Builders of small assembly and handling machines buy grippers ready-made and fit them to a robot flange or a slide. They need a narrow pneumatic two-finger parallel gripper with a long stroke, so that one gripper can handle parts of several widths. The user makes the fingers. These grip work from outside or from inside, and the work must stay centred whichever way it is approached.

Grippers stand side by side, so width matters most. The body may be bolted down by its base or flat against a plate by its side. Both adapter patterns are already in use and cannot change. An outside valve supplies the air. The gripper needs no electrics of its own, but must accept position switches. It need not hold the work if the air fails. It works indoors, dry, among light dust. A machine fitter must be able to renew the seals with hand tools.

This is a middle-priced product: buyers compare prices, but a dropped part costs them more.

| Need | Target or limit |
|---|---|
| Stroke | 24 mm a jaw |
| Payload at 6 bar | 0.6 kg, held twice over at friction 0.1, up to 20 mm beyond the jaw ends |
| Stroke time | 0.1 s |
| Air | filtered, 3 to 8 bar; two hoses of 3 mm bore |
| Body width; with hose fittings | 28 mm; 35 mm at most |
| Height, base to jaw ends | 60 mm at most |
| Length, jaws open | 165 mm at most |
| Mass | 350 g at most |
| Base pattern | two M4, 54 mm apart; two 4 H7 dowel holes, 70 mm apart |
| Side pattern | two M3 screws, 36 mm apart, 3.7 mm above the base; 5 mm centring sleeves |
| Finger pattern | two M3, 10 mm apart; 5 mm centring sleeves |
| Temperature | 5 to 60 °C |
| Volume | 600 a year |

The designer's answer:

**What the grip has to be**

Holding 0.6 kg twice over at a friction of 0.1 takes 0.6 × 9.81 × 2 / 0.1 = 118 N, or 59 N from each jaw. That force acts 20 mm beyond the jaw ends, so it tips each jaw in its guide, and the guide's friction then eats into the grip. The worst place is full stroke. Strength is set by 8 bar with one jaw blocked.

**Why each jaw is its own cylinder**

One piston across the body, spreading the jaws with a wedge, is the usual compact answer. At 45 degrees it needs 24 mm of travel, 24 mm of wedge, about 9 mm of piston and 10 mm of finger seat. That is 67 mm, over the height limit. A wedge of 2 to 1 halves the travel and also the force. The largest bore that leaves 3 mm walls in 28 mm of width is 22 mm. It gives 228 N at 6 bar, so 114 N at the jaws before any friction, which is too little.

So two cylinders lie in line with the motion. I make each jaw the cylinder and let it run over a fixed piston. The cylinder and the guided body are then one piece, and the hoses stay still. A centre block carries both hollow piston rods and both ports.

**Bore and guide, settled together**

A 16 mm bore round a 7 mm rod closes with 0.6 × π/4 × (16² − 7²) = 97.5 N. I allow 7 N for the seals and a guide friction of 0.2.

At full stroke the guide has 30 mm between its contacts. The work acts 43 mm above the cylinder axis, and the guide friction 11 mm below it. With f for friction and F for grip, 30 × f/0.4 = 43F − 11f, so f = 0.5F and F = (97.5 − 7)/1.5 = 60 N. A 15 mm bore closes with 83 N and leaves 51 N, which fails. My rating of 63 N a jaw, 65 percent of theory, holds to about 18 mm open. The last few millimetres have almost no margin.

Opening air acts on the full bore: 121 N in theory, about (121 − 7)/1.52 = 75 N at the work, with 29 mm between the contacts.

The guide is a T-slot in the housing. Each jaw's foot embraces the 3.5 mm lips from below and above. The ears are 29 mm long, start 6 mm from the middle and travel 24 mm, so they reach 59 mm. That sets the housing at 120 mm. Both sides are 7075-T6, hard anodised and greased. The grooves are cut with 0.09 mm of play, and the coating leaves 0.04 mm. The rod floats in its gland, so the T-slot takes the side loads.

**Keeping the jaws centred**

A two-ended lever swinging 45 degrees each way needs arms of 24/(2 × sin 45°) = 17 mm. At mid-stroke it would stand 34 mm across a 28 mm body. A rack under each jaw and a pinion between them fit in the slot. The pinion has module 0.5 and 16 teeth, is 9.3 mm across, and turns 24/4 = 6 radians.

With one jaw blocked at 8 bar, each mesh carries 0.8 × π/4 × 16² = 161 N. Over a 4 mm face that is 161/(4 × 0.5) = 80 MPa, or about 230 MPa at the root with a form factor of 2.9. Hence case-hardening steel for the racks and 42CrMo4 for the pinion; the hardness of both is still to be specified.

The mesh also pushes each rack away with 161 × tan 20° = 59 N. At full stroke the mesh lies 32 mm past the rack's wide end, on a 1.6 mm web, and the rack would bend about 2 mm if free. It would rub on the slot wall 0.3 mm away. Two bronze cheeks on the pinion carrier back the racks at 0.02 mm instead.

**Getting air past a fixed piston**

Two drillings side by side in a 7 mm rod would have to line up with two holes in the block and still leave room for the screw thread. I put a tube inside a hollow rod. Opening air runs through the tube to the far side of the piston. Closing air runs round it and leaves by cross holes just behind the piston. The tube sits in an O-ring at each end with 0.2 mm of float, so its angle does not matter.

Opening both jaws in 0.1 s needs 2 × 201 × 24 = 9,650 mm³. Through the shared 1.5 mm airway that is about 55 m/s, well below the speed of sound.

**Stops and small screws**

Closed, the jaws meet the centre block. Open, each gland meets a rubber buffer on its piston; I estimate an unthrottled blow at 400 N, still to be tested. At 8 bar the air pulls on a rod with 0.8 × π/4 × (16² − 7² + 9.6² − 2.5²) = 184 N. Two M2 screws of class 12.9 hold it with about 1000 N each, enough for the 400 N blow too.

**Making 600 a year**

An extruded housing would use only 600 × 0.12 = 72 m of profile a year, and the slot would still need milling. So housing, jaws and centre block are milled, and the bores honed. Rods, pistons and glands are turned, each with its sealing diameters kept to as few chuckings as possible. The cover and end plates are laser-cut 304, so they need no tools of their own. Screws, dowels, spring pins, O-rings, acetal wear rings, hose nipples and plug balls are bought.

**Fixings, hoses and switches**

The jaws and cover stand 0.3 mm behind the housing's sides, so a side plate clears them. M3 nipples take both hoses at the front of the fixed block, so no hose moves. M2.5 holes in the housing hold switch brackets, and one in each jaw holds a flag. Fingers bolt to either face of the jaw tip, but only the outer face has the sleeve seats.

**Assembly and new seals**

Tubes, rods, glands and pistons go onto the centre block on the bench, and the group is lowered into the housing and screwed down from below. Each jaw slides in from its end until it meets the block. The rod flange backs the gland meanwhile, so this presses the gland in to within 0.1 mm. Two spring pins then draw it home and lock it, and the end plate goes on. The pinion enters from below on its carrier, and the closed jaws put the racks in time. Cover and nipples follow. For new seals the fitter takes off the nipples, the cover, the end plates and the carrier, punches the spring pins out, slides the jaws off and unscrews the pistons and rods.

**Check against the brief**

Stroke: met, 24 mm a jaw. Payload from outside: to be tested; I calculate 60 N against 59 N at full stroke, and a guide friction above 0.2 would miss it; a longer housing must then support the jaws further out. Payload from inside: met by calculation, about 75 N against 59 N. Stroke time: to be tested. Centring: the racks force it, but the error from tooth backlash is to be tested.

Width: met, 24 mm of 28 mm, and 31.3 mm of 35 mm over the nipples. Height: met, 52 mm of 60 mm. Open length: met, 148 mm of 165 mm. Mass: about 300 g of 350 g by estimate, to be weighed. Base, side and finger patterns: met, with screws 54, 36 and 10 mm apart and dowels 70 mm apart, provided that the dowel holes and sleeve seats are masked when anodised. Hoses: met, 3 mm nipples. Switches: met, with threads for bracket and flag; a side plate covers the rear set, but the racks let the front one speak for both jaws. Seal change: met, with keys, a spanner, a screwdriver, a punch and a pin driver.

Air: to be tested at 8 bar, because of the pinion pin named below; the pressure itself puts only 0.8 × 8/2.4 = 2.7 MPa into the 2.4 mm wall above the working bore, and 0.75 × 0.8 × 8²/1.5² = 17 MPa into the 1.5 mm end wall. At 3 bar the grip is less than half, and the payload falls with it. Temperature: nitrile seals suit the range; friction when cold is to be tested. Volume: the processes suit 600 a year. Price: not costed.

Weak spots: the grip goes when the air goes, which the brief allows. Fine dust can enter round the jaws; wear in light dust is to be tested, and wipers added if the guides suffer. Longer fingers cost grip quickly. Closing ends metal to metal, so the valve needs exhaust throttles; buyers must be asked whether theirs has them. With one jaw blocked at 8 bar, both racks push the pinion pin the same way with 322 N, which loads the mouth of its bronze hole to about 322/(3 × 3.8) × (1 + 6 × 4.7/3.8) = 240 MPa. That stays open: before release a 12 mm pin must go through the full depth of the carrier, and the bronze's grade be fixed.

design.py (build123d, millimetres) builds the pieces and their assembly, and ends with product, the parts list, where each made piece names the folder of its shop programs. Its other words: bodies: what moves as one, the first standing still; joins: how the copies of a body hold; joints: a tree, each at 0 in the pose drawn; flexible: thin and springy; stops: copies that meet at the end of a range; couples: gears, screws, belts and cables; order: each copy with the way it comes from, and how far; show: about six seconds of the product at work; stands: false if it is held, hung or bolted down; mounted: what a wall, door or bench holds; yearly: how many are made in a year; spec: the ratings, loads, sizes and flows of such a product; drives: what moves each axis; tools: tool points with their payload.

FILE: design.py
"""Pneumatic two-finger parallel gripper, 24 mm of stroke a jaw, drawn closed.

Each jaw is a cylinder that runs over a fixed piston, guided by the T-slot of the housing.
The hollow piston rods are screwed to the centre block; opening air runs through a tube in each, closing air round it.
Two racks and a pinion keep the jaws centred. The lower port opens, the upper port closes.
"""
import math

from build123d import *


STROKE = 24
EDGE, FINE_EDGE = 0.3, 0.2  # broken edges and lead-ins; the same on thin walls
SEAL_LEAD = 30  # degrees, on the lead-ins that a seal passes
PLAY, PRESS, PIN_PRESS = 0.04, 0.03, 0.02  # sliding and locating fits; press fits of the ball and of ground pins
COAT = 0.025  # hard anodising; half of it grows outward, so a bore or slot closes by this much
ONE_COAT_PLAY, TWO_COAT_PLAY = PLAY + COAT, PLAY + 2 * COAT  # as cut, where one piece of a fit is anodised, or both are
DRILL_POINT = 140
M2, M2_5, M3, M4, M5 = 2, 2.5, 3, 4, 5
PITCH = {M2: 0.4, M2_5: 0.45, M3: 0.5, M4: 0.7, M5: 0.5}  # ISO metric threads; only M5 is fine
CLEARANCE = {M2: 2.2, M2_5: 2.7, M3: 3.4}  # ISO 273 holes
TAP_RUN_OUT = 1.6  # pitches of core hole under a thread
REAM_STOCK, REAM_RUN_OUT = 0.2, 0.7

# Housing
HOUSING_L, HOUSING_W, HOUSING_H = 120, 24, 20
SET_BACK = 0.3  # jaws and cover clear a plate that the housing's side is bolted to
UPPER_W = HOUSING_W - 2 * SET_BACK
NECK_W, LIP_T = 10, 3.5
SLOT_W, FLOOR_Z = 13.4, 8.5  # T-slot under the lips
LIP_Z = HOUSING_H - LIP_T
SEAT_DEPTH = 0.6  # cross seat of the centre block
MOUNT_X, MOUNT_Z, MOUNT_SEAT_W, MOUNT_SEAT_DEPTH = 18, 3.7, 6.3, 3  # for ISO 4762 M3 screws
SLEEVE_D, SLEEVE_DEPTH = 5, 2  # seats for standard 5 x 4 centring sleeves
BASE_HOLE_X, BASE_THREAD_L = 27, 5  # M4 base mounting
BASE_DOWEL_X, BASE_DOWEL_D, BASE_DOWEL_DEPTH = 35, 4, 6  # H7, for two ISO 8734 dowels of the adapter plate
BLOCK_SCREW_X, BLOCK_SCREW_Y, NOTCH_W, NOTCH_H = 3.6, 8.7, 5.2, 2.6
SWITCH_XS, SWITCH_Z, SWITCH_THREAD_L, SWITCH_MOUTH = (11, 25.5), 16.7, 3, 2.9  # M2.5 for a switch bracket
LABEL_X, LABEL_Z, RECESS_L, RECESS_W, RECESS_DEPTH = -45.6, 14, 24.4, 6.5, 0.5
LABEL_L, LABEL_W, LABEL_T = 23.9, 6, 0.3

# End plates
PLATE_W, PLATE_H, PLATE_T, PLATE_R, PLATE_Z = 23, 15.5, 1, 1, 0.5
END_SCREW_Y, END_SCREW_Z, END_THREAD_L = 8.5, 6.5, 6

# Centre block
BLOCK_L = 12
BLOCK_W, BLOCK_TOP, BLOCK_BEVEL = 22.2, 40.2, 1.2
BLOCK_Z = HOUSING_H - SEAT_DEPTH
PORT_ZS = (26, 34.4)  # M3 ports: open, close
AXIS_Z = 29.2  # of the cylinders
PORT_THREAD_L, AIRWAY_D = 4, 1.5
GALLERY_Y = -3.7  # closing air to both rods
AIRWAY_DEPTHS = [BLOCK_W / 2 + y + EDGE for y in (0, GALLERY_Y)]
BOSS_D, BOSS_Z = NECK_W - TWO_COAT_PLAY, 14.2  # pilot in the T-slot, which also holds the pinion down
BALL_D, BALL_SEAT_L, RISER_D = 2.5, 4, 1.6  # a riser leads from each port to the level of the axis, and a ball plugs it
RISERS = ((0, BOSS_Z, -1), (GALLERY_Y, BLOCK_TOP, 1))  # y and z of the mouth, and whether it looks up or down
BLOCK_THREAD_L, COVER_THREAD_L, ROD_THREAD_L = 6, 5.3, 5.5

# Cover
COVER_L, COVER_T, COVER_BEND_R, COVER_Z = 74, 0.5, 1.5, 20.6
WINDOW_W = 7.6
SLIT_L, SLIT_ANGLES = 8, (15, 50)  # degrees round the front fold; the strip under the slit bends with it

# Jaw, as the right one stands
JAW_X0, FINGER_X, JAW_X1 = BLOCK_L / 2, 40.5, 50
EAR_Z, JAW_Z = LIP_Z - TWO_COAT_PLAY / 2, HOUSING_H + TWO_COAT_PLAY / 2  # the grooves that embrace the housing's lips
JAW_NECK_W = NECK_W - TWO_COAT_PLAY
SKIRT_Z, RUNNER_W = 20.5, 18  # only the runners beside the neck bear on the housing
BODY_W, BODY_TOP, BODY_BEVEL, BODY_CORNER_R, BODY_FILLET = 21.5, 39.6, 2, 1, 4
SHOULDER_Z, SHOULDER_R, TIP_W, TIP_Z, TIP_BEVEL = 39.5, 6, 18, 52, 1.1
SHOULDER_RISE = math.sqrt(SHOULDER_R ** 2 - (SHOULDER_R - (UPPER_W - TIP_W) / 2) ** 2)
FINGER_HOLE_Y, FINGER_HOLE_Z = 5, 47  # M3 for the fingers
FLAG_X, FLAG_Z, FLAG_THREAD_L, FLAG_MOUTH = 41.8, 37.8, 4, 3.4  # M2.5 for a switch flag
FOOT_W, FOOT_Z, FOOT_X1, FOOT_LEAD, GUIDE_LEAD = 13.2, 13, 35, 0.6, 0.4
RELIEF_Y, RELIEF_DEPTH = 3, 0.3  # the other jaw's rack passes here
BORE_D, END_WALL = 16, 1.5  # honed
BORE_L = JAW_X1 - END_WALL - JAW_X0

# O-rings: bore and cord; groove depth and width by cord. The thin ones lie still, squeezed by 20%; the thick ones slide, squeezed by 12%
PISTON_SEAL, ROD_SEAL, GLAND_SEAL, HEAD_SEAL, TUBE_SEAL = (13, 1.5), (7, 1.5), (14, 1), (8, 1), (2.5, 1)
GROOVE_DEPTH, GROOVE_W = {1: 0.8, 1.5: 1.32}, {1: 1.3, 1.5: 2}

# Foot of the piston rod: a head that centres and seals it in the block, and a flange that is screwed to the block's face
HEAD_D, HEAD_L, HEAD_SEAL_AT = 9.6, 2.5, 1.35
HEAD_SEAT_L, ROD_MOUTH = 2.8, 7  # the closing air passes under the head into the rod's mouth
ROD_FLANGE_D, ROD_FLANGE_T, ROD_SCREW_Y = 17.4, 1.8, 6.7
ROD_X = BLOCK_L / 2 - HEAD_L
ROD_FLANGE_X = BLOCK_L / 2 + ROD_FLANGE_T  # the face that the screw heads bear on

# Gland, from its nose, which reaches between the screw heads toward the rod's flange
NOSE_GAP = 0.1  # so the jaw, not the gland, takes the closing blow
GLAND_X = ROD_FLANGE_X + NOSE_GAP
GLAND_L, GLAND_BORE = 5.7, 7.2  # the rod floats in it, so the T-slot takes the side loads
NOSE_D, NOSE_L, COLLAR_D, COLLAR_L = 9, 2.1, 17.8, 1
COLLAR_SEAT_D = 18  # wider than the bore, so no seal touches the pins' holes
COLLAR_SEAT_L = GLAND_X + NOSE_L + COLLAR_L - JAW_X0
GLAND_SEAL_AT, ROD_SEAL_AT = 4.3, 3.8

# Two spring pins ISO 8752 cross the jaw behind the gland's collar; with the cover off, a punch drives them out
SPRING_PIN_D, SPRING_PIN_L, SPRING_PIN_WALL, SPRING_PIN_CHAMFER, SPRING_PIN_SLOT = 2, 20, 0.4, 0.45, 0.24
SPRING_PIN_X = GLAND_X + NOSE_L - PLAY - SPRING_PIN_D / 2
SPRING_PIN_OFFSET = 6
SPRING_PIN_ZS = (AXIS_Z - SPRING_PIN_OFFSET, AXIS_Z + SPRING_PIN_OFFSET)

# Buffer on the piston; the closing air passes its gap at full stroke
BUFFER_D, BUFFER_BORE, BUFFER_T, BUFFER_GAP = 14.4, 8.9, 2, 2.5

# Piston, from the face of the hub that centres the buffer
HUB_D, HUB_L = 8.6, 0.8
PISTON_X = GLAND_X + GLAND_L + STROKE + BUFFER_T - HUB_L
PISTON_D, PISTON_L, PISTON_SEAL_AT = 15.7, 9.2, 3
WEAR_AT, WEAR_W, WEAR_BORE, WEAR_GAP, WEAR_PLAY = 6.4, 2, 14, 1, 0.1
SOCKET_L, PISTON_THREAD_TO, POCKET_AT = 1, 5.95, 7.1  # the rod's socket, its M5 x 0.5 thread, and beyond that the tube seal
SPANNER_R, SPANNER_D, SPANNER_DEPTH = 4.5, 2, 2  # holes for a pin driver

# Piston rod, from the face of its head. Its cross holes lie in a neck, so the rod seal passes them and the thread untouched
ROD_D, ROD_BORE, ROD_ROOT_R = 7, 5, 0.2
ROD_NECK_D, ROD_NECK_L, CROSS_HOLE_D = ROD_D - 2 * EDGE, 2.4, 1.2
UNDERCUT_D, UNDERCUT_W, STUD_L, ROD_TIP_D = 4.3, 1.3, 4.5, 4
ROD_SHOULDER_AT, ROD_L = (PISTON_X + at - ROD_X for at in (SOCKET_L, POCKET_AT))
ROD_NECK_AT = ROD_SHOULDER_AT - ROD_NECK_L
CROSS_HOLE_AT, ROD_BORE_L = ROD_NECK_AT + 0.65, ROD_NECK_AT + 1.3

# Air tube, one in each rod, from its stop in the block. Both plain ends sit in O-rings, so it carries no load and may turn
TUBE_D, TUBE_END_D, TUBE_PASS = 4, 2.5, 2.6
TUBE_X, TUBE_SPIGOT_L, TUBE_FLOAT = 0.6, 2, 0.2
TUBE_SHOULDER_AT, TUBE_L = (x - TUBE_FLOAT - TUBE_X for x in (ROD_X + ROD_BORE_L, PISTON_X + PISTON_L))
TUBE_POCKET_D = TUBE_END_D + 2 * GROOVE_DEPTH[1]
TUBE_POCKET_X = TUBE_X + TUBE_SPIGOT_L - GROOVE_W[1]  # floor of the seal's pocket in the block, which the tube's shoulder closes

# Racks and pinion
MODULE, TEETH, SHIFT, PRESSURE_ANGLE, BACKLASH = 0.5, 16, 0.3, 20, 0.025
PITCH_R, TOOTH_PITCH = MODULE * TEETH / 2, math.pi * MODULE
PINION_D = MODULE * (TEETH + 2 + 2 * SHIFT)
PINION_H, SHIM_D, SHIM_T = 5, 6, 0.5
PIN_D, PIN_L, PIN_DEPTH, PIN_LEAD, PIN_LEAD_ANGLE = 3, 10, 4.6, 0.5, 15  # ISO 8734
CARRIER_W, CARRIER_REACH, CARRIER_ANGLE = 9.6, 3.4, 110  # its oblong pilot lies askew, to pass the heads of the block screws
CARRIER_END = Vector(CARRIER_REACH, 0).rotate(Axis.Z, CARRIER_ANGLE)  # centre of the pilot's rear end
CARRIER_SEAT_W, CARRIER_Z = 10.5, 3.5  # brings the pinion in and out from below, between the closed racks
FLANGE_W, FLANGE_T, CARRIER_SCREW_X = 10, 1.5, 8
CARRIER_L = FLOOR_Z - CARRIER_Z
RACK_LINE_Y = -(PITCH_R + SHIFT * MODULE)
RACK_L, RACK_H, RACK_BACK_Y, RACK_GAPS = 56, 4, -6.4, range(-17, 3)
CHEEK_L, CHEEK_H = 6, 4.3  # two cheeks of the carrier back the racks opposite the mesh
CHEEK_Y = PLAY / 2 - RACK_BACK_Y
LUG_X, LUG_Y, LUG_R = 8, 2.8, 3  # the rack's wide end
RACK_HOLE_Y, RACK_SCREW_X, DOWEL_XS = -1.5, 18, (11.5, 24.5)
RACK_SEAT_D, RACK_SEAT_L, RACK_THREAD_L = 5, 2.7, 5.5
DOWEL_D, DOWEL_L, DOWEL_DEPTH = 2.5, 8, 4.5

# Hose nipples for hose of 3 mm bore
NIPPLE_HEX, NIPPLE_HEX_H, NIPPLE_L, NIPPLE_TURN = 6, 2, 7.7, 15
NIPPLE_NECK_D, BARB_D, BARB_L, NIPPLE_TIP_D = 3, 3.9, 3.5, 2.5
NIPPLE_THREAD_L = 3.5
WASHER_D, WASHER_T = 7, 0.5

# Screws: thread and length; heads by thread: diameter, height, key
BLOCK_SCREW, RACK_SCREW, ROD_SCREW, PLATE_SCREW, COVER_SCREW = (M2_5, 22), (M2_5, 6), (M2, 6), (M3, 6), (M2_5, 5)
CAP_HEAD, BUTTON_HEAD, PAN_HEAD = {M2: (3.8, 2, 1.5), M2_5: (4.5, 2.5, 2)}, {M3: (5.7, 1.65, 2)}, {M2_5: (5, 2.1, 2.6)}

# Ratings
BAR, MOST_BAR, STROKE_SECONDS = 6, 8, 0.1
PAYLOAD_KG = 0.6  # held twice over by a friction of 0.1
EFFICIENCY = 0.65  # what the seals (7 N) and the guide (friction 0.2) leave near full stroke, with the work 20 above the tips
CLOSING_N = BAR / 10 * math.pi / 4 * (BORE_D ** 2 - ROD_D ** 2)  # one cylinder, before friction
GRIP_N = EFFICIENCY * CLOSING_N

SIDES = (1, -1)
STANDING = (Align.CENTER, Align.CENTER, Align.MIN)
HANGING = (Align.CENTER, Align.CENTER, Align.MAX)
UPWARD = (Align.CENTER, Align.MIN)


def point_length(d):
    """Height of a drill's point."""
    return d / 2 / math.tan(math.radians(DRILL_POINT / 2))


def core_depth(size, thread_length):
    """Depth of the core hole for a blind thread."""
    return thread_length + TAP_RUN_OUT * PITCH[size]


def pilot_size(d):
    """The drill that goes before a reamer."""
    return round(d - REAM_STOCK, 1)


def lead_length(angle, edge=EDGE):
    """Length of a lead-in that stands at this angle to its axis."""
    return edge / math.tan(math.radians(angle))


def facing(origin, outward):
    """A place on a face, with z pointing out of the metal."""
    return Plane(origin, z_dir=outward).location


class Drilled(BasePartObject):
    """A drilled hole with its point, and a 90 degree countersink out to mouth."""

    def __init__(self, d, depth, mouth=0, mode=Mode.SUBTRACT):
        with BuildPart() as hole:
            Cylinder(d / 2, depth, align=HANGING)
            with Locations((0, 0, -depth)):
                Cone(0, d / 2, point_length(d), align=HANGING)
            if mouth:
                Cone(d / 2, mouth / 2, (mouth - d) / 2, align=HANGING)
        super().__init__(hole.part, mode=mode)


class Tapped(BasePartObject):
    """A countersunk metric thread with its core hole."""

    def __init__(self, size, length, mouth=0):
        with BuildPart() as hole:
            Drilled(size - PITCH[size], core_depth(size, length), mouth or size + EDGE, mode=Mode.ADD)
            Cylinder(size / 2, length, align=HANGING)
        super().__init__(hole.part, mode=Mode.SUBTRACT)


class Reamed(BasePartObject):
    """A countersunk reamed hole with its pilot hole."""

    def __init__(self, d, length, pilot_depth=0):
        with BuildPart() as hole:
            Drilled(pilot_size(d), pilot_depth or length + REAM_RUN_OUT, d + 2 * EDGE, mode=Mode.ADD)
            Cylinder(d / 2, length, align=HANGING)
        super().__init__(hole.part, mode=Mode.SUBTRACT)


class Seat(BasePartObject):
    """A flat-bottomed bore with a lead-in."""

    def __init__(self, d, depth, lead=45, edge=EDGE):
        with BuildPart() as seat:
            Cylinder(d / 2, depth, align=HANGING)
            Cone(d / 2, d / 2 + edge, lead_length(lead, edge), align=HANGING)
        super().__init__(seat.part, mode=Mode.SUBTRACT)


class Groove(BasePartObject):
    """A ring groove about z, between two diameters, with its middle at height at."""

    def __init__(self, inner, outer, width, at):
        with BuildPart() as ring:
            with Locations((0, 0, at)):
                Cylinder(outer / 2, width)
                Cylinder(inner / 2, width, mode=Mode.SUBTRACT)
        super().__init__(ring.part, mode=Mode.SUBTRACT)


def make_housing():
    front = Plane.XZ.offset(HOUSING_W / 2)
    with BuildPart() as housing:
        # Section with the T-slot; the chamfers at its ends lead the jaws in
        with BuildSketch(Plane.YZ) as section:
            Rectangle(HOUSING_W, HOUSING_H, align=UPWARD)
            with Locations((0, FLOOR_Z)):
                Rectangle(SLOT_W, LIP_Z - FLOOR_Z, align=UPWARD, mode=Mode.SUBTRACT)
                Rectangle(NECK_W, HOUSING_H, align=UPWARD, mode=Mode.SUBTRACT)
            corners = section.vertices().group_by(Axis.Y)
            chamfer(corners[0] + corners[-1], EDGE)
        extrude(amount=HOUSING_L / 2, both=True)
        rims = housing.edges().group_by(Axis.X)
        chamfer(rims[0] + rims[-1], EDGE)
        # Pocket, seat and screws of the pinion carrier
        with BuildSketch():
            SlotCenterPoint((0, 0), CARRIER_END, CARRIER_W)
        extrude(amount=FOOT_Z, mode=Mode.SUBTRACT)
        chamfer(housing.faces().sort_by(Axis.Z)[0].inner_wires()[0].edges(), EDGE)
        with BuildSketch():
            SlotCenterToCenter(2 * CARRIER_SCREW_X, CARRIER_SEAT_W)
        extrude(amount=CARRIER_Z, mode=Mode.SUBTRACT)
        with Locations(*[facing((side * CARRIER_SCREW_X, 0, CARRIER_Z), (0, 0, -1)) for side in SIDES]):
            Tapped(M3, CARRIER_L)
        # Seat and screws of the centre block
        with Locations((0, 0, BLOCK_Z)):
            Box(BLOCK_L + TWO_COAT_PLAY, HOUSING_W, SEAT_DEPTH, align=STANDING, mode=Mode.SUBTRACT)
        with BuildSketch():
            for side in SIDES:
                SlotCenterPoint((side * BLOCK_SCREW_X, side * HOUSING_W / 2), (side * BLOCK_SCREW_X, side * BLOCK_SCREW_Y), NOTCH_W)
        extrude(amount=NOTCH_H, mode=Mode.SUBTRACT)
        with Locations(*[(side * BLOCK_SCREW_X, side * BLOCK_SCREW_Y) for side in SIDES]):
            Hole(CLEARANCE[M2_5] / 2)
        # Side mounting
        with BuildSketch(front):
            for side in SIDES:
                SlotCenterPoint((side * MOUNT_X, 0), (side * MOUNT_X, MOUNT_Z), MOUNT_SEAT_W)
        extrude(amount=-MOUNT_SEAT_DEPTH, mode=Mode.SUBTRACT)
        with Locations(*[facing((side * MOUNT_X, MOUNT_SEAT_DEPTH - HOUSING_W / 2, MOUNT_Z), (0, -1, 0)) for side in SIDES]):
            Drilled(CLEARANCE[M3], HOUSING_W, CLEARANCE[M3] + 2 * FINE_EDGE)
        with Locations(*[facing((side * MOUNT_X, HOUSING_W / 2, MOUNT_Z), (0, 1, 0)) for side in SIDES]):
            Seat(SLEEVE_D, SLEEVE_DEPTH)
        # Base mounting
        with Locations(*[facing((side * BASE_HOLE_X, 0, 0), (0, 0, -1)) for side in SIDES]):
            Tapped(M4, BASE_THREAD_L)
        with Locations(*[facing((side * BASE_DOWEL_X, 0, 0), (0, 0, -1)) for side in SIDES]):
            Reamed(BASE_DOWEL_D, BASE_DOWEL_DEPTH)
        # Switch brackets
        with Locations(*[facing((side * x, -side * HOUSING_W / 2, SWITCH_Z), (0, -side, 0)) for side in SIDES for x in SWITCH_XS]):
            Tapped(M2_5, SWITCH_THREAD_L, SWITCH_MOUTH)
        # End plates
        with Locations(*[facing((end * HOUSING_L / 2, side * END_SCREW_Y, END_SCREW_Z), (end, 0, 0)) for end in SIDES for side in SIDES]):
            Tapped(M3, END_THREAD_L)
        # Recess of the type plate
        with BuildSketch(front):
            with Locations((LABEL_X, LABEL_Z)):
                SlotOverall(RECESS_L, RECESS_W)
        extrude(amount=-RECESS_DEPTH, mode=Mode.SUBTRACT)
    return housing.part


def make_jaw():
    with BuildPart() as jaw:
        # Cylinder body, blended into the head
        with BuildSketch(Plane.YZ.offset(JAW_X0)) as body:
            Rectangle(BODY_W, BODY_TOP, align=UPWARD)
            chamfer(body.vertices().group_by(Axis.Y)[-1], BODY_BEVEL)
            fillet(body.vertices().filter_by_position(Axis.Y, AXIS_Z, TIP_Z), BODY_CORNER_R)
        extrude(amount=FINGER_X - JAW_X0)
        with BuildSketch(Plane.YZ.offset(FINGER_X)):
            Rectangle(2 * HOUSING_W, TIP_Z, align=UPWARD)
        extrude(amount=JAW_X1 - FINGER_X)
        root = jaw.edges().filter_by_position(Axis.X, FINGER_X - EDGE, FINGER_X + EDGE).filter_by_position(Axis.Z, EDGE, BODY_TOP + EDGE)
        fillet(root.filter_by_position(Axis.Y, -HOUSING_W / 2, HOUSING_W / 2), BODY_FILLET)
        tip_edges = jaw.edges().filter_by(Axis.Y).group_by(Axis.Z)[-1]
        chamfer(tip_edges.sort_by(Axis.X)[-1], TIP_BEVEL)
        # End view: T-foot, runners, shoulders and tip
        with BuildSketch(Plane.YZ):
            with BuildLine():
                neck_y, tip_root = JAW_NECK_W / 2, (TIP_W / 2, SHOULDER_Z + SHOULDER_RISE)
                lower = Polyline((0, FOOT_Z), (FOOT_W / 2, FOOT_Z), (FOOT_W / 2, EAR_Z), (neck_y, EAR_Z), (neck_y, JAW_Z), (RUNNER_W / 2, JAW_Z),
                                 (RUNNER_W / 2, SKIRT_Z), (UPPER_W / 2, SKIRT_Z), (UPPER_W / 2, SHOULDER_Z))
                RadiusArc(lower @ 1, tip_root, SHOULDER_R)
                Polyline(tip_root, (TIP_W / 2, TIP_Z), (0, TIP_Z))
                mirror(about=Plane.YZ)
            make_face()
        extrude(amount=JAW_X1, dir=(1, 0, 0), mode=Mode.INTERSECT)
        shoulder_edges = jaw.edges().filter_by_position(Axis.X, FINGER_X - 1, FINGER_X + EDGE / 4).filter_by_position(Axis.Z, SHOULDER_Z, TIP_Z)
        chamfer([edge for edge in shoulder_edges if all(abs(end.Y) > TIP_W / 2 - PLAY for end in edge.vertices())], EDGE)
        outer_edges = jaw.edges().group_by(Axis.X)[-1].filter_by_position(Axis.Z, AXIS_Z, TIP_Z)
        chamfer(outer_edges.filter_by(Axis.Y, reverse=True), EDGE)
        # Lead-in of the guide grooves: ears, neck and runners
        chamfer(jaw.edges().group_by(Axis.X)[0].filter_by_position(Axis.Z, EAR_Z - PLAY, JAW_Z + PLAY), GUIDE_LEAD)
        # The ears have a lead-in and end short of the end plate; the neck passes over it
        with BuildSketch(Plane.XY.offset(FOOT_Z)) as waste:
            Rectangle(HOUSING_L, HOUSING_W)
            with Locations(((JAW_X0 + FOOT_X1) / 2, 0)):
                RectangleRounded(FOOT_X1 - JAW_X0, FOOT_W, FOOT_LEAD, mode=Mode.SUBTRACT)
        extrude(waste.sketch, amount=EAR_Z - FOOT_Z, mode=Mode.SUBTRACT)
        with Locations((0, RELIEF_Y, FOOT_Z)):
            Box(JAW_X1, FOOT_W, RELIEF_DEPTH, align=Align.MIN, mode=Mode.SUBTRACT)
        # Cylinder bore, the gland's seat and the holes of its pins
        with Locations(facing((JAW_X0, 0, AXIS_Z), (-1, 0, 0))):
            Seat(COLLAR_SEAT_D, COLLAR_SEAT_L)
            with Locations((0, 0, -COLLAR_SEAT_L)):
                Seat(BORE_D, BORE_L - COLLAR_SEAT_L, SEAL_LEAD)
        with Locations(*[facing((SPRING_PIN_X, side * BODY_W / 2, z), (0, side, 0)) for side in SIDES for z in SPRING_PIN_ZS]):
            Drilled(SPRING_PIN_D, BODY_W / 2, SPRING_PIN_D + 2 * EDGE)
        # Finger and flag fixings
        with Locations(*[facing((FINGER_X, side * FINGER_HOLE_Y, FINGER_HOLE_Z), (-1, 0, 0)) for side in SIDES]):
            Tapped(M3, JAW_X1 - FINGER_X, M3 + 2 * EDGE)
        with Locations(*[facing((JAW_X1, side * FINGER_HOLE_Y, FINGER_HOLE_Z), (1, 0, 0)) for side in SIDES]):
            Seat(SLEEVE_D, SLEEVE_DEPTH)
        with Locations(facing((FLAG_X, -UPPER_W / 2, FLAG_Z), (0, -1, 0))):
            Tapped(M2_5, FLAG_THREAD_L, FLAG_MOUTH)
        # Rack fixing
        with Locations(facing((RACK_SCREW_X, RACK_HOLE_Y, FOOT_Z), (0, 0, -1))):
            Tapped(M2_5, RACK_THREAD_L)
        with Locations(*[facing((x, RACK_HOLE_Y, FOOT_Z), (0, 0, -1)) for x in DOWEL_XS]):
            Reamed(DOWEL_D - PIN_PRESS, DOWEL_DEPTH)
    return jaw.part


def make_centre_block():
    with BuildPart() as block:
        with Locations((0, 0, BLOCK_Z)):
            Box(BLOCK_L, BLOCK_W, BLOCK_TOP - BLOCK_Z, align=STANDING)
        chamfer(block.edges().filter_by(Axis.X).group_by(Axis.Z)[-1], BLOCK_BEVEL)
        chamfer(block.edges().filter_by(Axis.Y).group_by(Axis.Z)[0], EDGE)  # lead-in to the cross seat
        with Locations((0, 0, BOSS_Z)):
            Cylinder(BOSS_D / 2, BLOCK_Z - BOSS_Z, align=STANDING)
        chamfer(block.edges().group_by(Axis.Z)[0], EDGE)
        # Seats of the rod heads, of the tube seals and of the tubes
        for side in SIDES:
            with Locations(facing((side * BLOCK_L / 2, 0, AXIS_Z), (side, 0, 0))):
                Seat(HEAD_D, HEAD_SEAT_L, SEAL_LEAD)
                Hole(TUBE_PASS / 2, BLOCK_L / 2 - TUBE_X)
                with Locations((0, 0, -HEAD_SEAT_L)):
                    Seat(TUBE_POCKET_D, BLOCK_L / 2 - HEAD_SEAT_L - TUBE_POCKET_X, SEAL_LEAD, FINE_EDGE)
        # Galleries: the opening air on the axis, the closing air in front of it
        with Locations(*[facing((0, y, AXIS_Z), (1, 0, 0)) for y in (0, GALLERY_Y)]):
            Hole(AIRWAY_D / 2)
        # Ports
        for z, depth in zip(PORT_ZS, AIRWAY_DEPTHS):
            with Locations(facing((0, -BLOCK_W / 2, z), (0, -1, 0))):
                Tapped(M3, PORT_THREAD_L)
                Drilled(AIRWAY_D, depth)
        # Ball seats and risers
        for y, z, way in RISERS:
            with Locations(facing((0, y, z), (0, 0, way))):
                Reamed(BALL_D - PRESS, BALL_SEAT_L)
                Drilled(RISER_D, abs(AXIS_Z - z))
        # Screws
        with Locations(*[facing((end * BLOCK_L / 2, side * ROD_SCREW_Y, AXIS_Z), (end, 0, 0)) for end in SIDES for side in SIDES]):
            Tapped(M2, ROD_THREAD_L)
        with Locations(*[facing((side * BLOCK_SCREW_X, side * BLOCK_SCREW_Y, BLOCK_Z), (0, 0, -1)) for side in SIDES]):
            Tapped(M2_5, BLOCK_THREAD_L)
        with Locations((0, 0, BLOCK_TOP)):
            Tapped(M2_5, COVER_THREAD_L)
    return block.part


def make_cover():
    outer_r = COVER_BEND_R + COVER_T
    with BuildPart() as cover:
        with BuildSketch(Plane.YZ):
            RectangleRounded(UPPER_W, 2 * (BLOCK_TOP + COVER_T), outer_r)
            RectangleRounded(UPPER_W - 2 * COVER_T, 2 * BLOCK_TOP, COVER_BEND_R, mode=Mode.SUBTRACT)
        extrude(amount=COVER_L / 2, both=True)
        split(bisect_by=Plane.XY.offset(COVER_Z))
        # Window for the nipples
        with BuildSketch(Plane.XZ):
            SlotCenterPoint((0, sum(PORT_ZS) / 2), (0, PORT_ZS[1]), WINDOW_W)
        extrude(amount=HOUSING_W, mode=Mode.SUBTRACT)
        # The slit keeps the fold from pulling the window out of shape
        with BuildSketch(Plane.YZ):
            with Locations((outer_r - UPPER_W / 2, BLOCK_TOP - COVER_BEND_R)):
                Polygon((0, 0), *[Vector(0, 2 * outer_r).rotate(Axis.Z, angle) for angle in SLIT_ANGLES], align=None)
        extrude(amount=SLIT_L / 2, both=True, mode=Mode.SUBTRACT)
        with Locations((0, 0, BLOCK_TOP)):
            Hole(CLEARANCE[M2_5] / 2)
    return cover.part


def make_end_plate():
    with BuildPart() as plate:
        with BuildSketch():
            with Locations((0, PLATE_Z)):
                RectangleRounded(PLATE_W, PLATE_H, PLATE_R, align=UPWARD)
            with Locations(*[(side * END_SCREW_Y, END_SCREW_Z) for side in SIDES]):
                Circle(CLEARANCE[M3] / 2, mode=Mode.SUBTRACT)
        extrude(amount=PLATE_T)
    return plate.part


def make_type_plate():
    with BuildPart() as plate:
        with BuildSketch():
            SlotOverall(LABEL_L, LABEL_W)
        extrude(amount=LABEL_T)
    return plate.part


def make_piston_rod():
    flange_top, lead = HEAD_L + ROD_FLANGE_T, lead_length(SEAL_LEAD)
    with BuildPart() as rod:
        # Head and flange
        Cylinder((HEAD_D - ONE_COAT_PLAY) / 2, HEAD_L, align=STANDING)
        chamfer(rod.edges().group_by(Axis.Z)[0], FINE_EDGE)
        Groove(HEAD_D - 2 * GROOVE_DEPTH[1], HEAD_D, GROOVE_W[1], HEAD_SEAL_AT)
        with Locations((0, 0, HEAD_L)):
            Cylinder(ROD_FLANGE_D / 2, ROD_FLANGE_T, align=STANDING)
        chamfer(rod.edges().group_by(Axis.Z)[-1], FINE_EDGE)
        # Shank, with the lead-in for the rod seal, and neck
        Cylinder(ROD_D / 2, ROD_NECK_AT - lead, align=STANDING)
        root = rod.edges().filter_by(GeomType.CIRCLE).filter_by_position(Axis.Z, flange_top - PLAY, flange_top + PLAY)
        fillet(root.sort_by(SortBy.RADIUS)[0], ROD_ROOT_R)
        with Locations((0, 0, ROD_NECK_AT)):
            Cone(ROD_D / 2, ROD_NECK_D / 2, lead, align=HANGING)
            Cylinder(ROD_NECK_D / 2, ROD_NECK_L, align=STANDING)
        # Stud for the piston; its plain tip closes the pocket of the tube seal
        Cylinder(M5 / 2, ROD_SHOULDER_AT + STUD_L, align=STANDING)
        chamfer(rod.edges().group_by(Axis.Z)[-1], (M5 - ROD_TIP_D) / 2)
        Cylinder(ROD_TIP_D / 2, ROD_L, align=STANDING)
        Groove(UNDERCUT_D, ROD_D, UNDERCUT_W, ROD_SHOULDER_AT + UNDERCUT_W / 2)
        # Airways and screw holes
        with Locations(facing((0, 0, 0), (0, 0, -1))):
            Seat(ROD_BORE, ROD_BORE_L, edge=(ROD_MOUTH - ROD_BORE) / 2)
        Hole(TUBE_PASS / 2)
        with Locations(facing((0, 0, CROSS_HOLE_AT), (0, 1, 0))):
            Hole(CROSS_HOLE_D / 2)
        with Locations(*[(0, side * ROD_SCREW_Y) for side in SIDES]):
            Hole(CLEARANCE[M2] / 2)
    return rod.part


def make_air_tube():
    lead = lead_length(SEAL_LEAD, FINE_EDGE)
    with BuildPart() as tube:
        with Locations((0, 0, lead)):
            Cylinder(TUBE_END_D / 2, TUBE_L - 2 * lead, align=STANDING)
        with Locations((0, 0, TUBE_L), facing((0, 0, 0), (0, 0, -1))):
            Cone(TUBE_END_D / 2, TUBE_END_D / 2 - FINE_EDGE, lead, align=HANGING)
        with Locations((0, 0, TUBE_SPIGOT_L)):
            Cylinder(TUBE_D / 2, TUBE_SHOULDER_AT - TUBE_SPIGOT_L, align=STANDING)
        Hole(AIRWAY_D / 2)
    return tube.part


def make_piston():
    lead = lead_length(SEAL_LEAD, FINE_EDGE)
    with BuildPart() as piston:
        with Locations((0, 0, HUB_L)):
            Cylinder(PISTON_D / 2, PISTON_L - HUB_L, align=STANDING)
        chamfer(piston.edges().filter_by(GeomType.CIRCLE), EDGE)
        Cylinder(HUB_D / 2, HUB_L, align=STANDING)
        Groove(BORE_D - 2 * GROOVE_DEPTH[1.5], BORE_D, GROOVE_W[1.5], PISTON_SEAL_AT)
        Groove(WEAR_BORE, BORE_D, WEAR_W, WEAR_AT)
        with Locations(facing((0, 0, 0), (0, 0, -1))):
            Seat(ROD_NECK_D + PLAY, SOCKET_L)
            Hole(M5 / 2, PISTON_THREAD_TO)
            Hole((M5 - PITCH[M5]) / 2, POCKET_AT - lead)
            with Locations((0, 0, lead - POCKET_AT)):
                Seat(TUBE_POCKET_D, lead + GROOVE_W[1], SEAL_LEAD, FINE_EDGE)
        Hole(TUBE_PASS / 2)
        with Locations(*[(side * SPANNER_R, 0, PISTON_L) for side in SIDES]):
            Drilled(SPANNER_D, SPANNER_DEPTH)
    return piston.part


def make_gland():
    with BuildPart() as gland:
        Cylinder(NOSE_D / 2, NOSE_L, align=STANDING)
        with Locations((0, 0, NOSE_L)):
            Cylinder(COLLAR_D / 2, COLLAR_L, align=STANDING)
            Cylinder((BORE_D - ONE_COAT_PLAY) / 2, GLAND_L - NOSE_L, align=STANDING)
        rims = gland.edges().filter_by(GeomType.CIRCLE)
        chamfer([rims.group_by(SortBy.RADIUS)[-1].sort_by(Axis.Z)[0], rims.sort_by(Axis.Z)[-1]], EDGE)  # lead-ins for the pins and the bore
        with Locations((0, 0, GLAND_L), facing((0, 0, 0), (0, 0, -1))):
            Seat(GLAND_BORE, GLAND_L, edge=FINE_EDGE)
        Groove(BORE_D - 2 * GROOVE_DEPTH[1], BORE_D, GROOVE_W[1], GLAND_SEAL_AT)
        Groove(ROD_D, ROD_D + 2 * GROOVE_DEPTH[1.5], GROOVE_W[1.5], ROD_SEAL_AT)
    return gland.part


def make_buffer():
    with BuildPart() as buffer:
        with BuildSketch():
            Circle(BUFFER_D / 2)
            Circle(BUFFER_BORE / 2, mode=Mode.SUBTRACT)
            Rectangle(BUFFER_GAP, BUFFER_D, align=UPWARD, mode=Mode.SUBTRACT)
        extrude(amount=BUFFER_T)
    return buffer.part


def make_rack():
    tip_y, root_y = RACK_LINE_Y + MODULE, RACK_LINE_Y - 1.25 * MODULE
    slope = math.tan(math.radians(PRESSURE_ANGLE))
    at_root, at_tip = ((TOOTH_PITCH / 2 + BACKLASH) / 2 + (y - RACK_LINE_Y) * slope for y in (root_y, tip_y))
    with BuildPart() as rack:
        with BuildSketch() as plan:
            Polygon((-RACK_L / 2, RACK_BACK_Y), (RACK_L / 2, RACK_BACK_Y), (RACK_L / 2, LUG_Y), (LUG_X, LUG_Y), (LUG_X, tip_y), (-RACK_L / 2, tip_y), align=None)
            fillet(plan.vertices().sort_by_distance((LUG_X, tip_y))[0], LUG_R)
            chamfer(plan.vertices().group_by(Axis.X)[0], EDGE)
        extrude(amount=RACK_H)
        with BuildSketch():
            with Locations(*[(gap * TOOTH_PITCH, 0) for gap in RACK_GAPS]):
                Polygon((-at_root, root_y), (at_root, root_y), (at_tip, tip_y), (-at_tip, tip_y), align=None)
        extrude(amount=RACK_H, mode=Mode.SUBTRACT)
        with Locations(facing((RACK_SCREW_X, RACK_HOLE_Y, 0), (0, 0, -1))):
            CounterBoreHole(CLEARANCE[M2_5] / 2, RACK_SEAT_D / 2, RACK_SEAT_L)
        with Locations(*[(x, RACK_HOLE_Y, RACK_H) for x in DOWEL_XS]):
            Reamed(DOWEL_D + PLAY / 2, RACK_H)
    return rack.part


def flank(radius, side):
    """A point of the involute flank of the pinion's tooth on +x."""
    pressure = math.radians(PRESSURE_ANGLE)
    local = math.acos(min(1, PITCH_R * math.cos(pressure) / radius))
    thickness = TOOTH_PITCH / 2 + 2 * SHIFT * MODULE * math.tan(pressure) - BACKLASH
    angle = thickness / (2 * PITCH_R) + math.tan(pressure) - pressure - math.tan(local) + local
    return radius * math.cos(angle), side * radius * math.sin(angle)


def make_pinion():
    tip_r, base_r = PINION_D / 2, PITCH_R * math.cos(math.radians(PRESSURE_ANGLE))
    root_r = tip_r - 2.25 * MODULE
    with BuildSketch() as tooth:
        with BuildLine():
            for side in SIDES:
                Line((0, 0), flank(base_r, side))
                Spline(*[flank(base_r + (tip_r - base_r) * step / 5, side) for step in range(6)])
            ThreePointArc(flank(tip_r, 1), (tip_r, 0), flank(tip_r, -1))
        make_face()
    with BuildPart() as pinion:
        Cylinder(tip_r + EDGE, PINION_H, align=STANDING)
        chamfer(pinion.edges().filter_by(GeomType.CIRCLE), 2 * EDGE)  # the teeth slide into mesh
        with BuildSketch():
            Circle(root_r)
            with PolarLocations(0, TEETH):
                add(tooth.sketch)
        extrude(amount=PINION_H, mode=Mode.INTERSECT)
        with Locations((0, 0, PINION_H), facing((0, 0, 0), (0, 0, -1))):
            Seat(PIN_D + PLAY, PINION_H)
    return pinion.part


def make_pinion_carrier():
    with BuildPart() as carrier:
        with BuildSketch():
            SlotCenterToCenter(2 * CARRIER_SCREW_X, FLANGE_W)
            with Locations(*[(side * CARRIER_SCREW_X, 0) for side in SIDES]):
                Circle(CLEARANCE[M3] / 2, mode=Mode.SUBTRACT)
        extrude(amount=-FLANGE_T)
        with BuildSketch():
            SlotCenterPoint((0, 0), CARRIER_END, CARRIER_W - ONE_COAT_PLAY)
        extrude(amount=CARRIER_L + CHEEK_H)
        chamfer(carrier.edges().group_by(Axis.Z)[-1], EDGE)
        # The way of racks and pinion, flared at the top, leaves a cheek at each end of the pilot
        with BuildSketch(Plane.YZ):
            with Locations((0, CARRIER_L)):
                Rectangle(2 * CHEEK_Y, CHEEK_H, align=UPWARD)
            with Locations((0, CARRIER_L + CHEEK_H)):
                Trapezoid(2 * (CHEEK_Y + EDGE), EDGE, 45, rotation=180, align=UPWARD)
        extrude(amount=CARRIER_W, both=True, mode=Mode.SUBTRACT)
        with BuildSketch(Plane.XY.offset(CARRIER_L)):
            Rectangle(HOUSING_W, HOUSING_W)
            with Locations(*[(side * CARRIER_END.X, side * CHEEK_Y) for side in SIDES]):
                Rectangle(CHEEK_L, CHEEK_L, mode=Mode.SUBTRACT)
        extrude(amount=CHEEK_H, mode=Mode.SUBTRACT)
        with Locations((0, 0, CARRIER_L)):
            Reamed(PIN_D - PIN_PRESS, PIN_DEPTH, CARRIER_L + FLANGE_T)
    return carrier.part


# Bought parts

def make_nipple():
    barb_z = NIPPLE_L - BARB_L
    with BuildPart() as nipple:
        with BuildSketch():
            RegularPolygon(NIPPLE_HEX / 2, 6, major_radius=False)
        extrude(amount=NIPPLE_HEX_H)
        Cone(NIPPLE_HEX / 2 + 1.5 * NIPPLE_HEX_H, 0.48 * NIPPLE_HEX, NIPPLE_HEX_H, align=STANDING, mode=Mode.INTERSECT)
        Cylinder(NIPPLE_NECK_D / 2, barb_z, align=STANDING)
        with Locations((0, 0, barb_z)):
            Cone(BARB_D / 2, NIPPLE_TIP_D / 2, BARB_L, align=STANDING)
        Cylinder(M3 / 2, NIPPLE_THREAD_L, align=HANGING)
        chamfer(nipple.edges().group_by(Axis.Z)[0], EDGE)
        Hole(AIRWAY_D / 2)
    return nipple.part


def make_ring(bore, d, length):
    with BuildPart() as ring:
        Cylinder(d / 2, length, align=STANDING)
        Hole(bore / 2)
    return ring.part


def make_wear_ring():
    with BuildPart() as ring:
        Cylinder((BORE_D - WEAR_PLAY) / 2, WEAR_W - WEAR_PLAY)
        Hole(WEAR_BORE / 2)
        with Locations((BORE_D / 2, 0)):
            Box(BORE_D, WEAR_GAP, WEAR_W, mode=Mode.SUBTRACT)
    return ring.part


def make_o_ring(bore, cord):
    with BuildPart() as ring:
        Torus((bore + cord) / 2, cord / 2)
    return ring.part


def make_pin(d, length):
    with BuildPart() as pin:
        Cylinder(d / 2, length, align=STANDING)
        chamfer(pin.edges().filter_by(GeomType.CIRCLE), d / 10)
    return pin.part


def make_pinion_pin():
    with BuildPart() as pin:
        with Locations((0, 0, PIN_LEAD)):
            Cylinder(PIN_D / 2, PIN_L - PIN_LEAD, align=STANDING)
        fillet(pin.edges().sort_by(Axis.Z)[-1], 0.08 * PIN_D)
        Cone(PIN_D / 2 - PIN_LEAD * math.tan(math.radians(PIN_LEAD_ANGLE)), PIN_D / 2, PIN_LEAD, align=STANDING)
    return pin.part


def make_spring_pin():
    with BuildPart() as pin:
        Cylinder(SPRING_PIN_D / 2, SPRING_PIN_L)
        chamfer(pin.edges().filter_by(GeomType.CIRCLE), SPRING_PIN_CHAMFER, SPRING_PIN_WALL / 2)
        Hole(SPRING_PIN_D / 2 - SPRING_PIN_WALL)
        with Locations((-SPRING_PIN_D / 2, 0)):  # the slot lies in the line of the load, away from the gland
            Box(SPRING_PIN_D, SPRING_PIN_SLOT, SPRING_PIN_L, mode=Mode.SUBTRACT)
    return pin.part


def make_ball():
    with BuildPart() as ball:
        Sphere(BALL_D / 2)
    return ball.part


def make_cap_screw(size, length):
    head_d, head_h, key = CAP_HEAD[size]
    with BuildPart() as screw:
        Cylinder(size / 2, length, align=HANGING)
        Cylinder(head_d / 2, head_h, align=STANDING)
        rims = screw.edges().group_by(Axis.Z)
        chamfer(rims[0] + rims[-1], size / 10)
        with BuildSketch(Plane.XY.offset(head_h)):
            RegularPolygon(key / 2, 6, major_radius=False)
        extrude(amount=-0.55 * head_h, mode=Mode.SUBTRACT)
    return screw.part


def make_button_screw(size, length):
    head_d, head_h, key = BUTTON_HEAD[size]
    with BuildPart() as screw:
        with BuildSketch(Plane.XZ):
            with BuildLine():
                rest = Polyline((0.65 * key, head_h), (0, head_h), (0, -length), (size / 2, -length), (size / 2, 0), (head_d / 2, 0), (head_d / 2, head_h / 4))
                RadiusArc(rest @ 0, rest @ 1, head_d / 2)
            make_face()
        revolve(axis=Axis.Z)
        chamfer(screw.edges().group_by(Axis.Z)[0], size / 10)
        with BuildSketch(Plane.XY.offset(head_h)):
            RegularPolygon(key / 2, 6, major_radius=False)
        extrude(amount=-0.65 * head_h, mode=Mode.SUBTRACT)
    return screw.part


def make_pan_screw(size, length):
    head_d, head_h, recess = PAN_HEAD[size]
    with BuildPart() as screw:
        Cylinder(head_d / 2, head_h + EDGE, align=STANDING)
        with Locations((0, 0, head_h)):
            Sphere(0.8 * head_d, align=HANGING, mode=Mode.INTERSECT)
        Cylinder(size / 2, length, align=HANGING)
        chamfer(screw.edges().group_by(Axis.Z)[0], size / 10)
        for plane in (Plane.XZ, Plane.YZ):
            with BuildSketch(plane):
                Polygon((-recess / 2, head_h), (-size / 5, head_h / 3), (size / 5, head_h / 3), (recess / 2, head_h), align=None)
            extrude(amount=size / 10, both=True, mode=Mode.SUBTRACT)
    return screw.part


def made(folder, material, finish, **more):
    return {"folder": folder, "material": material, "finish": finish, **more}


def thread(male, size, z0, z1):
    return {"male": male, "d": size, "pitch": PITCH[size], "from": [0, 0, z0], "to": [0, 0, z1]}


def screw_name(standard, screw):
    return {"bought": "{} M{}x{}".format(standard, *screw)}


def seal_name(seal):
    return {"bought": "ORING {}x{}".format(*seal), "material": "rubber NBR"}


def put(copies, way, travel):
    return {"put": copies, "from": way, "travel": travel}


def pair(name, n):
    """The two copies of a piece that belong to side n (1 right, 2 left)."""
    return [f"{name}-{2 * n - 1}", f"{name}-{2 * n}"]


def jaw_body(n):
    single = [f"{name}-{n}" for name in ("Jaw", "Gland", "Gland seal", "Rod seal", "Rack", "Rack screw")]
    return single + pair("Rack dowel", n) + pair("Gland pin", n)


def piston_steps(n, out):
    """Tube, rod, gland and piston of one side go onto the centre block."""
    inward = [-v for v in out]
    block_seal, piston_seal = pair("Tube seal", n)
    return [
        put([block_seal], out, 8),
        put([f"Air tube-{n}"], out, 10),
        {"group": f"rod {n}", "steps": [{"put": [f"Piston rod-{n}"]}, put([f"Head seal-{n}"], inward, 6)]},
        put([f"@rod {n}"], out, 50),
        put(pair("Rod screw", n), out, 10),  # class 12.9, to 0.4 N m: about 1000 N each
        {"group": f"gland {n}", "steps": [{"put": [f"Gland-{n}"]}, put([f"Rod seal-{n}"], out, 8), put([f"Gland seal-{n}"], out, 6)]},
        put([f"@gland {n}"], out, 45),  # up to the rod's flange
        {"group": f"piston {n}", "steps": [{"put": [f"Piston-{n}"]}, put([f"Piston seal-{n}", piston_seal], inward, 12), put([f"Wear ring-{n}"], out, 6),
                                           put([f"Buffer-{n}"], inward, 6)]},
        put([f"@piston {n}"], out, 12),  # screwed against the rod's shoulder with threadlocker, to 1 N m: about 1100 N
    ]


def jaw_steps(n, out):
    """A jaw takes its rack, slides over piston and gland, and is pinned to the gland."""
    return [
        {"group": f"jaw {n}", "steps": [{"put": [f"Jaw-{n}"]}, put(pair("Rack dowel", n), BELOW, 10), put([f"Rack-{n}"], BELOW, 10), put([f"Rack screw-{n}"], BELOW, 12)]},
        put([f"@jaw {n}"], out, 95),  # the rod's flange backs the gland, so closing the jaw presses it into the bore
        put(pair("Gland pin", n), FRONT, 25),  # their tapers draw the gland its last tenth
        put([f"End plate-{n}"], out, 10),
        put(pair("Plate screw", n), out, 10),
    ]


RIGHT, LEFT, FRONT, ABOVE, BELOW = [1, 0, 0], [-1, 0, 0], [0, -1, 0], [0, 0, 1], [0, 0, -1]
ALUMINIUM, ANODISED = "aluminium 7075-T6", "#7d7556 hard anodised aluminium"
MM_PER_DEGREE = math.radians(PITCH_R)
NIPPLE_Y = -BLOCK_W / 2 - WASHER_T

if __name__ == "__main__":
    ends = [Rot(0, 0, 0), Rot(0, 0, 180)]  # the left half is the right half turned round
    along_x, to_front, head_down = Rot(0, 90, 0), Rot(90, 0, 0), Rot(180, 0, 0)
    jaw, rack, rod, piston, gland = make_jaw(), make_rack(), make_piston_rod(), make_piston(), make_gland()
    end_plate, nipple, plate_screw, rod_screw = make_end_plate(), make_nipple(), make_button_screw(*PLATE_SCREW), make_cap_screw(*ROD_SCREW)
    tube_seal_xs = [x + GROOVE_W[1] / 2 for x in (TUBE_POCKET_X, PISTON_X + POCKET_AT)]
    plate_screw_places = [end * Pos(HOUSING_L / 2 + PLATE_T, side * END_SCREW_Y, END_SCREW_Z) * along_x for end in ends for side in SIDES]
    plate_screw_places += [end * Pos(CARRIER_SCREW_X, 0, CARRIER_Z - FLANGE_T) * head_down for end in ends]

    def on_axis(x):
        return [end * Pos(x, 0, AXIS_Z) * along_x for end in ends]

    assembly = Compound(children=[
        Location() * make_housing(),  # Housing-1
        Location() * make_centre_block(),  # Centre block-1
        Location() * make_cover(),  # Cover-1
        *[end * jaw for end in ends],  # Jaw
        *[end * Pos(0, 0, FOOT_Z - RACK_H) * rack for end in ends],  # Rack
        Pos(0, 0, FLOOR_Z + SHIM_T) * make_pinion(),  # Pinion-1
        Pos(0, 0, CARRIER_Z) * make_pinion_carrier(),  # Pinion carrier-1
        *[place * make_air_tube() for place in on_axis(TUBE_X)],  # Air tube
        *[place * rod for place in on_axis(ROD_X)],  # Piston rod
        *[place * piston for place in on_axis(PISTON_X)],  # Piston
        *[place * gland for place in on_axis(GLAND_X)],  # Gland
        *[place * make_buffer() for place in on_axis(PISTON_X + HUB_L - BUFFER_T)],  # Buffer
        *[end * Plane.YZ.offset(HOUSING_L / 2).location * end_plate for end in ends],  # End plate
        Pos(LABEL_X, RECESS_DEPTH - HOUSING_W / 2, LABEL_Z) * to_front * make_type_plate(),  # Type plate-1
        *[place * make_o_ring(*PISTON_SEAL) for place in on_axis(PISTON_X + PISTON_SEAL_AT)],  # Piston seal
        *[end * Pos(x, 0, AXIS_Z) * along_x * make_o_ring(*TUBE_SEAL) for end in ends for x in tube_seal_xs],  # Tube seal
        *[place * make_o_ring(*ROD_SEAL) for place in on_axis(GLAND_X + ROD_SEAL_AT)],  # Rod seal
        *[place * make_o_ring(*GLAND_SEAL) for place in on_axis(GLAND_X + GLAND_SEAL_AT)],  # Gland seal
        *[place * make_o_ring(*HEAD_SEAL) for place in on_axis(ROD_X + HEAD_SEAL_AT)],  # Head seal
        *[place * make_wear_ring() for place in on_axis(PISTON_X + WEAR_AT)],  # Wear ring
        *[end * Pos(SPRING_PIN_X, 0, z) * to_front * make_spring_pin() for end in ends for z in SPRING_PIN_ZS],  # Gland pin
        *[end * Pos(ROD_FLANGE_X, side * ROD_SCREW_Y, AXIS_Z) * along_x * rod_screw for end in ends for side in SIDES],  # Rod screw
        *[Pos(0, NIPPLE_Y, z) * to_front * Rot(0, 0, NIPPLE_TURN) * nipple for z in PORT_ZS],  # Hose nipple
        *[Pos(0, -BLOCK_W / 2, z) * to_front * make_ring(M3, WASHER_D, WASHER_T) for z in PORT_ZS],  # Port washer
        *[Pos(0, y, z - way * (BALL_SEAT_L - BALL_D / 4)) * make_ball() for y, z, way in RISERS],  # Plug ball
        Pos(0, 0, FLOOR_Z - PIN_DEPTH) * make_pinion_pin(),  # Pinion pin-1
        Pos(0, 0, FLOOR_Z) * make_ring(PIN_D + PLAY, SHIM_D, SHIM_T),  # Thrust washer-1
        *[end * Pos(x, RACK_HOLE_Y, FOOT_Z + DOWEL_DEPTH - DOWEL_L) * make_pin(DOWEL_D, DOWEL_L) for end in ends for x in DOWEL_XS],  # Rack dowel
        *[end * Pos(RACK_SCREW_X, RACK_HOLE_Y, FOOT_Z - RACK_H + RACK_SEAT_L) * head_down * make_cap_screw(*RACK_SCREW) for end in ends],  # Rack screw
        *[end * Pos(BLOCK_SCREW_X, BLOCK_SCREW_Y, NOTCH_H) * head_down * make_cap_screw(*BLOCK_SCREW) for end in ends],  # Block screw
        *[place * plate_screw for place in plate_screw_places],  # Plate screw
        Pos(0, 0, BLOCK_TOP + COVER_T) * make_pan_screw(*COVER_SCREW),  # Cover screw-1
    ])

product = {
    "name": "Pneumatic two-finger parallel gripper",
    "yearly": 600,
    "pieces": {
        "Housing": made("housing", ALUMINIUM, ANODISED),
        "Jaw": made("jaw", ALUMINIUM, ANODISED),
        "Centre block": made("centre_block", ALUMINIUM, "#26231f hard anodised aluminium"),
        "Cover": made("cover", "stainless steel 304", "brushed stainless steel"),
        "End plate": made("end_plate", "stainless steel 304", "stainless steel"),
        "Type plate": made("type_plate", "PET", "#1f2fb4 plastic"),
        "Rack": made("rack", "case-hardening steel 16MnCr5", "steel"),
        "Pinion": made("pinion", "alloy steel 42CrMo4", "steel"),
        "Pinion carrier": made("pinion_carrier", "phosphor bronze", "bronze"),
        "Air tube": made("air_tube", "stainless steel 304", "stainless steel"),
        "Piston rod": made("piston_rod", "stainless steel 303", "stainless steel", threads=[thread(True, M5, ROD_SHOULDER_AT + UNDERCUT_W, ROD_SHOULDER_AT + STUD_L)]),
        "Piston": made("piston", ALUMINIUM, "aluminium", threads=[thread(False, M5, SOCKET_L, PISTON_THREAD_TO)]),
        "Gland": made("gland", "phosphor bronze", "bronze"),
        "Buffer": made("buffer", "rubber NBR", "black rubber"),
        # The O-rings are drawn round and at their free size; fitted, they are squeezed
        "Piston seal": seal_name(PISTON_SEAL),
        "Tube seal": seal_name(TUBE_SEAL),
        "Rod seal": seal_name(ROD_SEAL),
        "Gland seal": seal_name(GLAND_SEAL),
        "Head seal": seal_name(HEAD_SEAL),
        "Wear ring": {"bought": f"split piston guide ring {BORE_D} x {WEAR_BORE} x {WEAR_W}", "material": "acetal (POM)", "finish": "white plastic",
                      "grams": 0.1, "flexible": True},
        "Gland pin": {"bought": f"slotted spring pin ISO 8752 {SPRING_PIN_D} x {SPRING_PIN_L}, heavy duty, 2.82 kN", "material": "spring steel",
                      "finish": "oiled spring steel", "grams": 0.3, "flexible": True},
        "Hose nipple": {"bought": "hose barb fitting M3, hose 3 mm, straight, nickel-plated brass", "material": "brass", "finish": "#7a6c60 nickel",
                        "grams": 0.9, "threads": [thread(True, M3, 0, -NIPPLE_THREAD_L)]},
        "Port washer": {"bought": f"sealing washer M3, 3 x {WASHER_D} x {WASHER_T}, polyamide", "material": "PA6", "finish": "black plastic", "grams": 0.02},
        "Plug ball": {"bought": f"BALL {BALL_D}"},
        "Pinion pin": {"bought": f"hardened dowel pin {PIN_D} m6 x {PIN_L}, steel, ISO 8734", "material": "hardened steel, 60 HRC",
                       "finish": "ground steel", "grams": 0.55},
        "Thrust washer": {"bought": f"shim ring {PIN_D} x {SHIM_D} x {SHIM_T}, steel, DIN 988", "material": "steel", "finish": "steel", "grams": 0.08},
        "Rack dowel": {"bought": f"ISO2338 {DOWEL_D}x{DOWEL_L}"},
        "Rack screw": screw_name("ISO4762", RACK_SCREW),
        "Rod screw": screw_name("ISO4762", ROD_SCREW),
        "Block screw": {**screw_name("ISO4762", BLOCK_SCREW), "finish": "stainless steel"},
        "Plate screw": {**screw_name("ISO7380", PLATE_SCREW), "finish": "stainless steel"},
        "Cover screw": {**screw_name("ISO7045", COVER_SCREW), "finish": "stainless steel"},
    },
    "bodies": {"housing": ["Housing-1"], "right jaw": jaw_body(1), "left jaw": jaw_body(2), "pinion": ["Pinion-1"]},
    "joints": [
        {"name": "right jaw", "type": "slide", "on": "housing", "moves": "right jaw", "at": [(JAW_X0 + FOOT_X1) / 2, 0, LIP_Z], "axis": RIGHT, "range": [0, STROKE]},
        {"name": "pinion", "type": "hinge", "on": "housing", "moves": "pinion", "at": [0, 0, FLOOR_Z + SHIM_T + PINION_H / 2], "axis": ABOVE},
        {"name": "left jaw", "type": "slide", "on": "housing", "moves": "left jaw", "at": [-(JAW_X0 + FOOT_X1) / 2, 0, LIP_Z], "axis": LEFT, "range": [0, STROKE]},
    ],
    "couples": [
        {"follows": "pinion", "drive": "right jaw", "ratio": 1 / MM_PER_DEGREE, "between": ["Pinion-1", "Rack-1"]},
        {"follows": "left jaw", "drive": "pinion", "ratio": MM_PER_DEGREE, "between": ["Rack-2", "Pinion-1"]},
    ],
    "stops": [
        {"joint": "right jaw", "at": 0, "between": ["Jaw-1", "Centre block-1"]},
        {"joint": "right jaw", "at": STROKE, "between": ["Gland-1", "Buffer-1"]},
        {"joint": "left jaw", "at": 0, "between": ["Jaw-2", "Centre block-1"]},
        {"joint": "left jaw", "at": STROKE, "between": ["Gland-2", "Buffer-2"]},
    ],
    # The only supply is air at 3 to 8 bar, from an outside 5/2 valve with exhaust throttles; there are no electrics.
    # Each jaw has its own cylinder; the racks make them one axis, which is listed on the right jaw with the force of both
    "drives": [{"joint": "right jaw", "by": ["Piston-1", "Jaw-1"], "rated": round(2 * GRIP_N), "peak": round(2 * GRIP_N * MOST_BAR / BAR),
                "speed": STROKE / STROKE_SECONDS}],
    "tools": [{"on": "Jaw-1", "at": [FINGER_X, 0, FINGER_HOLE_Z], "payload_kg": PAYLOAD_KG}],
    # Every screw takes removable threadlocker; bores, seals, guides and teeth are greased
    "order": [
        {"put": ["Housing-1"]},
        {"group": "drive", "steps": [{"put": ["Centre block-1"]}, put(["Plug ball-1"], BELOW, 12), put(["Plug ball-2"], ABOVE, 12),
                                     *piston_steps(1, RIGHT), *piston_steps(2, LEFT)]},
        put(["@drive"], ABOVE, 15),
        put(["Block screw-1", "Block screw-2"], BELOW, 30),
        *jaw_steps(1, RIGHT),
        *jaw_steps(2, LEFT),
        # With both jaws against the centre block, the racks stand in time for the pinion
        {"group": "pinion", "steps": [{"put": ["Pinion carrier-1"]}, *[put([copy], ABOVE, 10) for copy in ("Pinion pin-1", "Thrust washer-1", "Pinion-1")]]},
        put(["@pinion"], BELOW, 18),
        put(["Plate screw-5", "Plate screw-6"], BELOW, 10),
        put(["Cover-1"], ABOVE, 35),
        put(["Cover screw-1"], ABOVE, 10),
        put(["Port washer-1", "Port washer-2"], FRONT, 5),
        put(["Hose nipple-1", "Hose nipple-2"], FRONT, 8),
        put(["Type plate-1"], FRONT, 5),
    ],
    "joins": [
        ["Pinion pin-1", "Pinion carrier-1", "press"],
        *[[f"Plug ball-{n}", "Centre block-1", "press"] for n in (1, 2)],
        ["Type plate-1", "Housing-1", "glue"],
        *[[f"Buffer-{n}", f"Piston-{n}", "glue"] for n in (1, 2)],
        *[[pin, f"Jaw-{n}", "press"] for n in (1, 2) for pin in pair("Rack dowel", n) + pair("Gland pin", n)],
    ],
    "show": [{"move": {"right jaw": at}, "seconds": seconds} for at, seconds in ((STROKE, 1.3), (STROKE / 3, 1), (STROKE / 3, 1.2), (STROKE, 1), (0, 1.5))],
    "stands": False,  # it is bolted to a robot flange or a slide
    "mounted": ["Housing-1"],
    "spec": {
        "grams": 300,
        "size": [None, None, TIP_Z],
        "work": [{"drive": "right jaw", "by": "fluid", "out": "left jaw", "travel": STROKE, "newtons": round(GRIP_N), "rated": round(2 * CLOSING_N)}],
        "loads": [
            *[{"on": f"Jaw-{n}", "newtons": round(CLOSING_N * MOST_BAR / BAR), "way": [side, 0, 0], "at": [side * FINGER_X, 0, FINGER_HOLE_Z]}
              for n, side in enumerate(SIDES, 1)],
            *[{"in": f"Jaw-{n}", "bar": MOST_BAR} for n in (1, 2)],
        ],
        # Each path ends in a shut chamber, and vents the way it came
        "flows": [
            {"of": "air", "bar": BAR, "in": [0, NIPPLE_Y - NIPPLE_L + 1, z], "out": [side * x, 0, AXIS_Z + (ROD_D + BORE_D) / 4]}
            for z, x in zip(PORT_ZS, (PISTON_X + PISTON_L + EDGE, PISTON_X - STROKE / 2)) for side in SIDES
        ],
    },
}
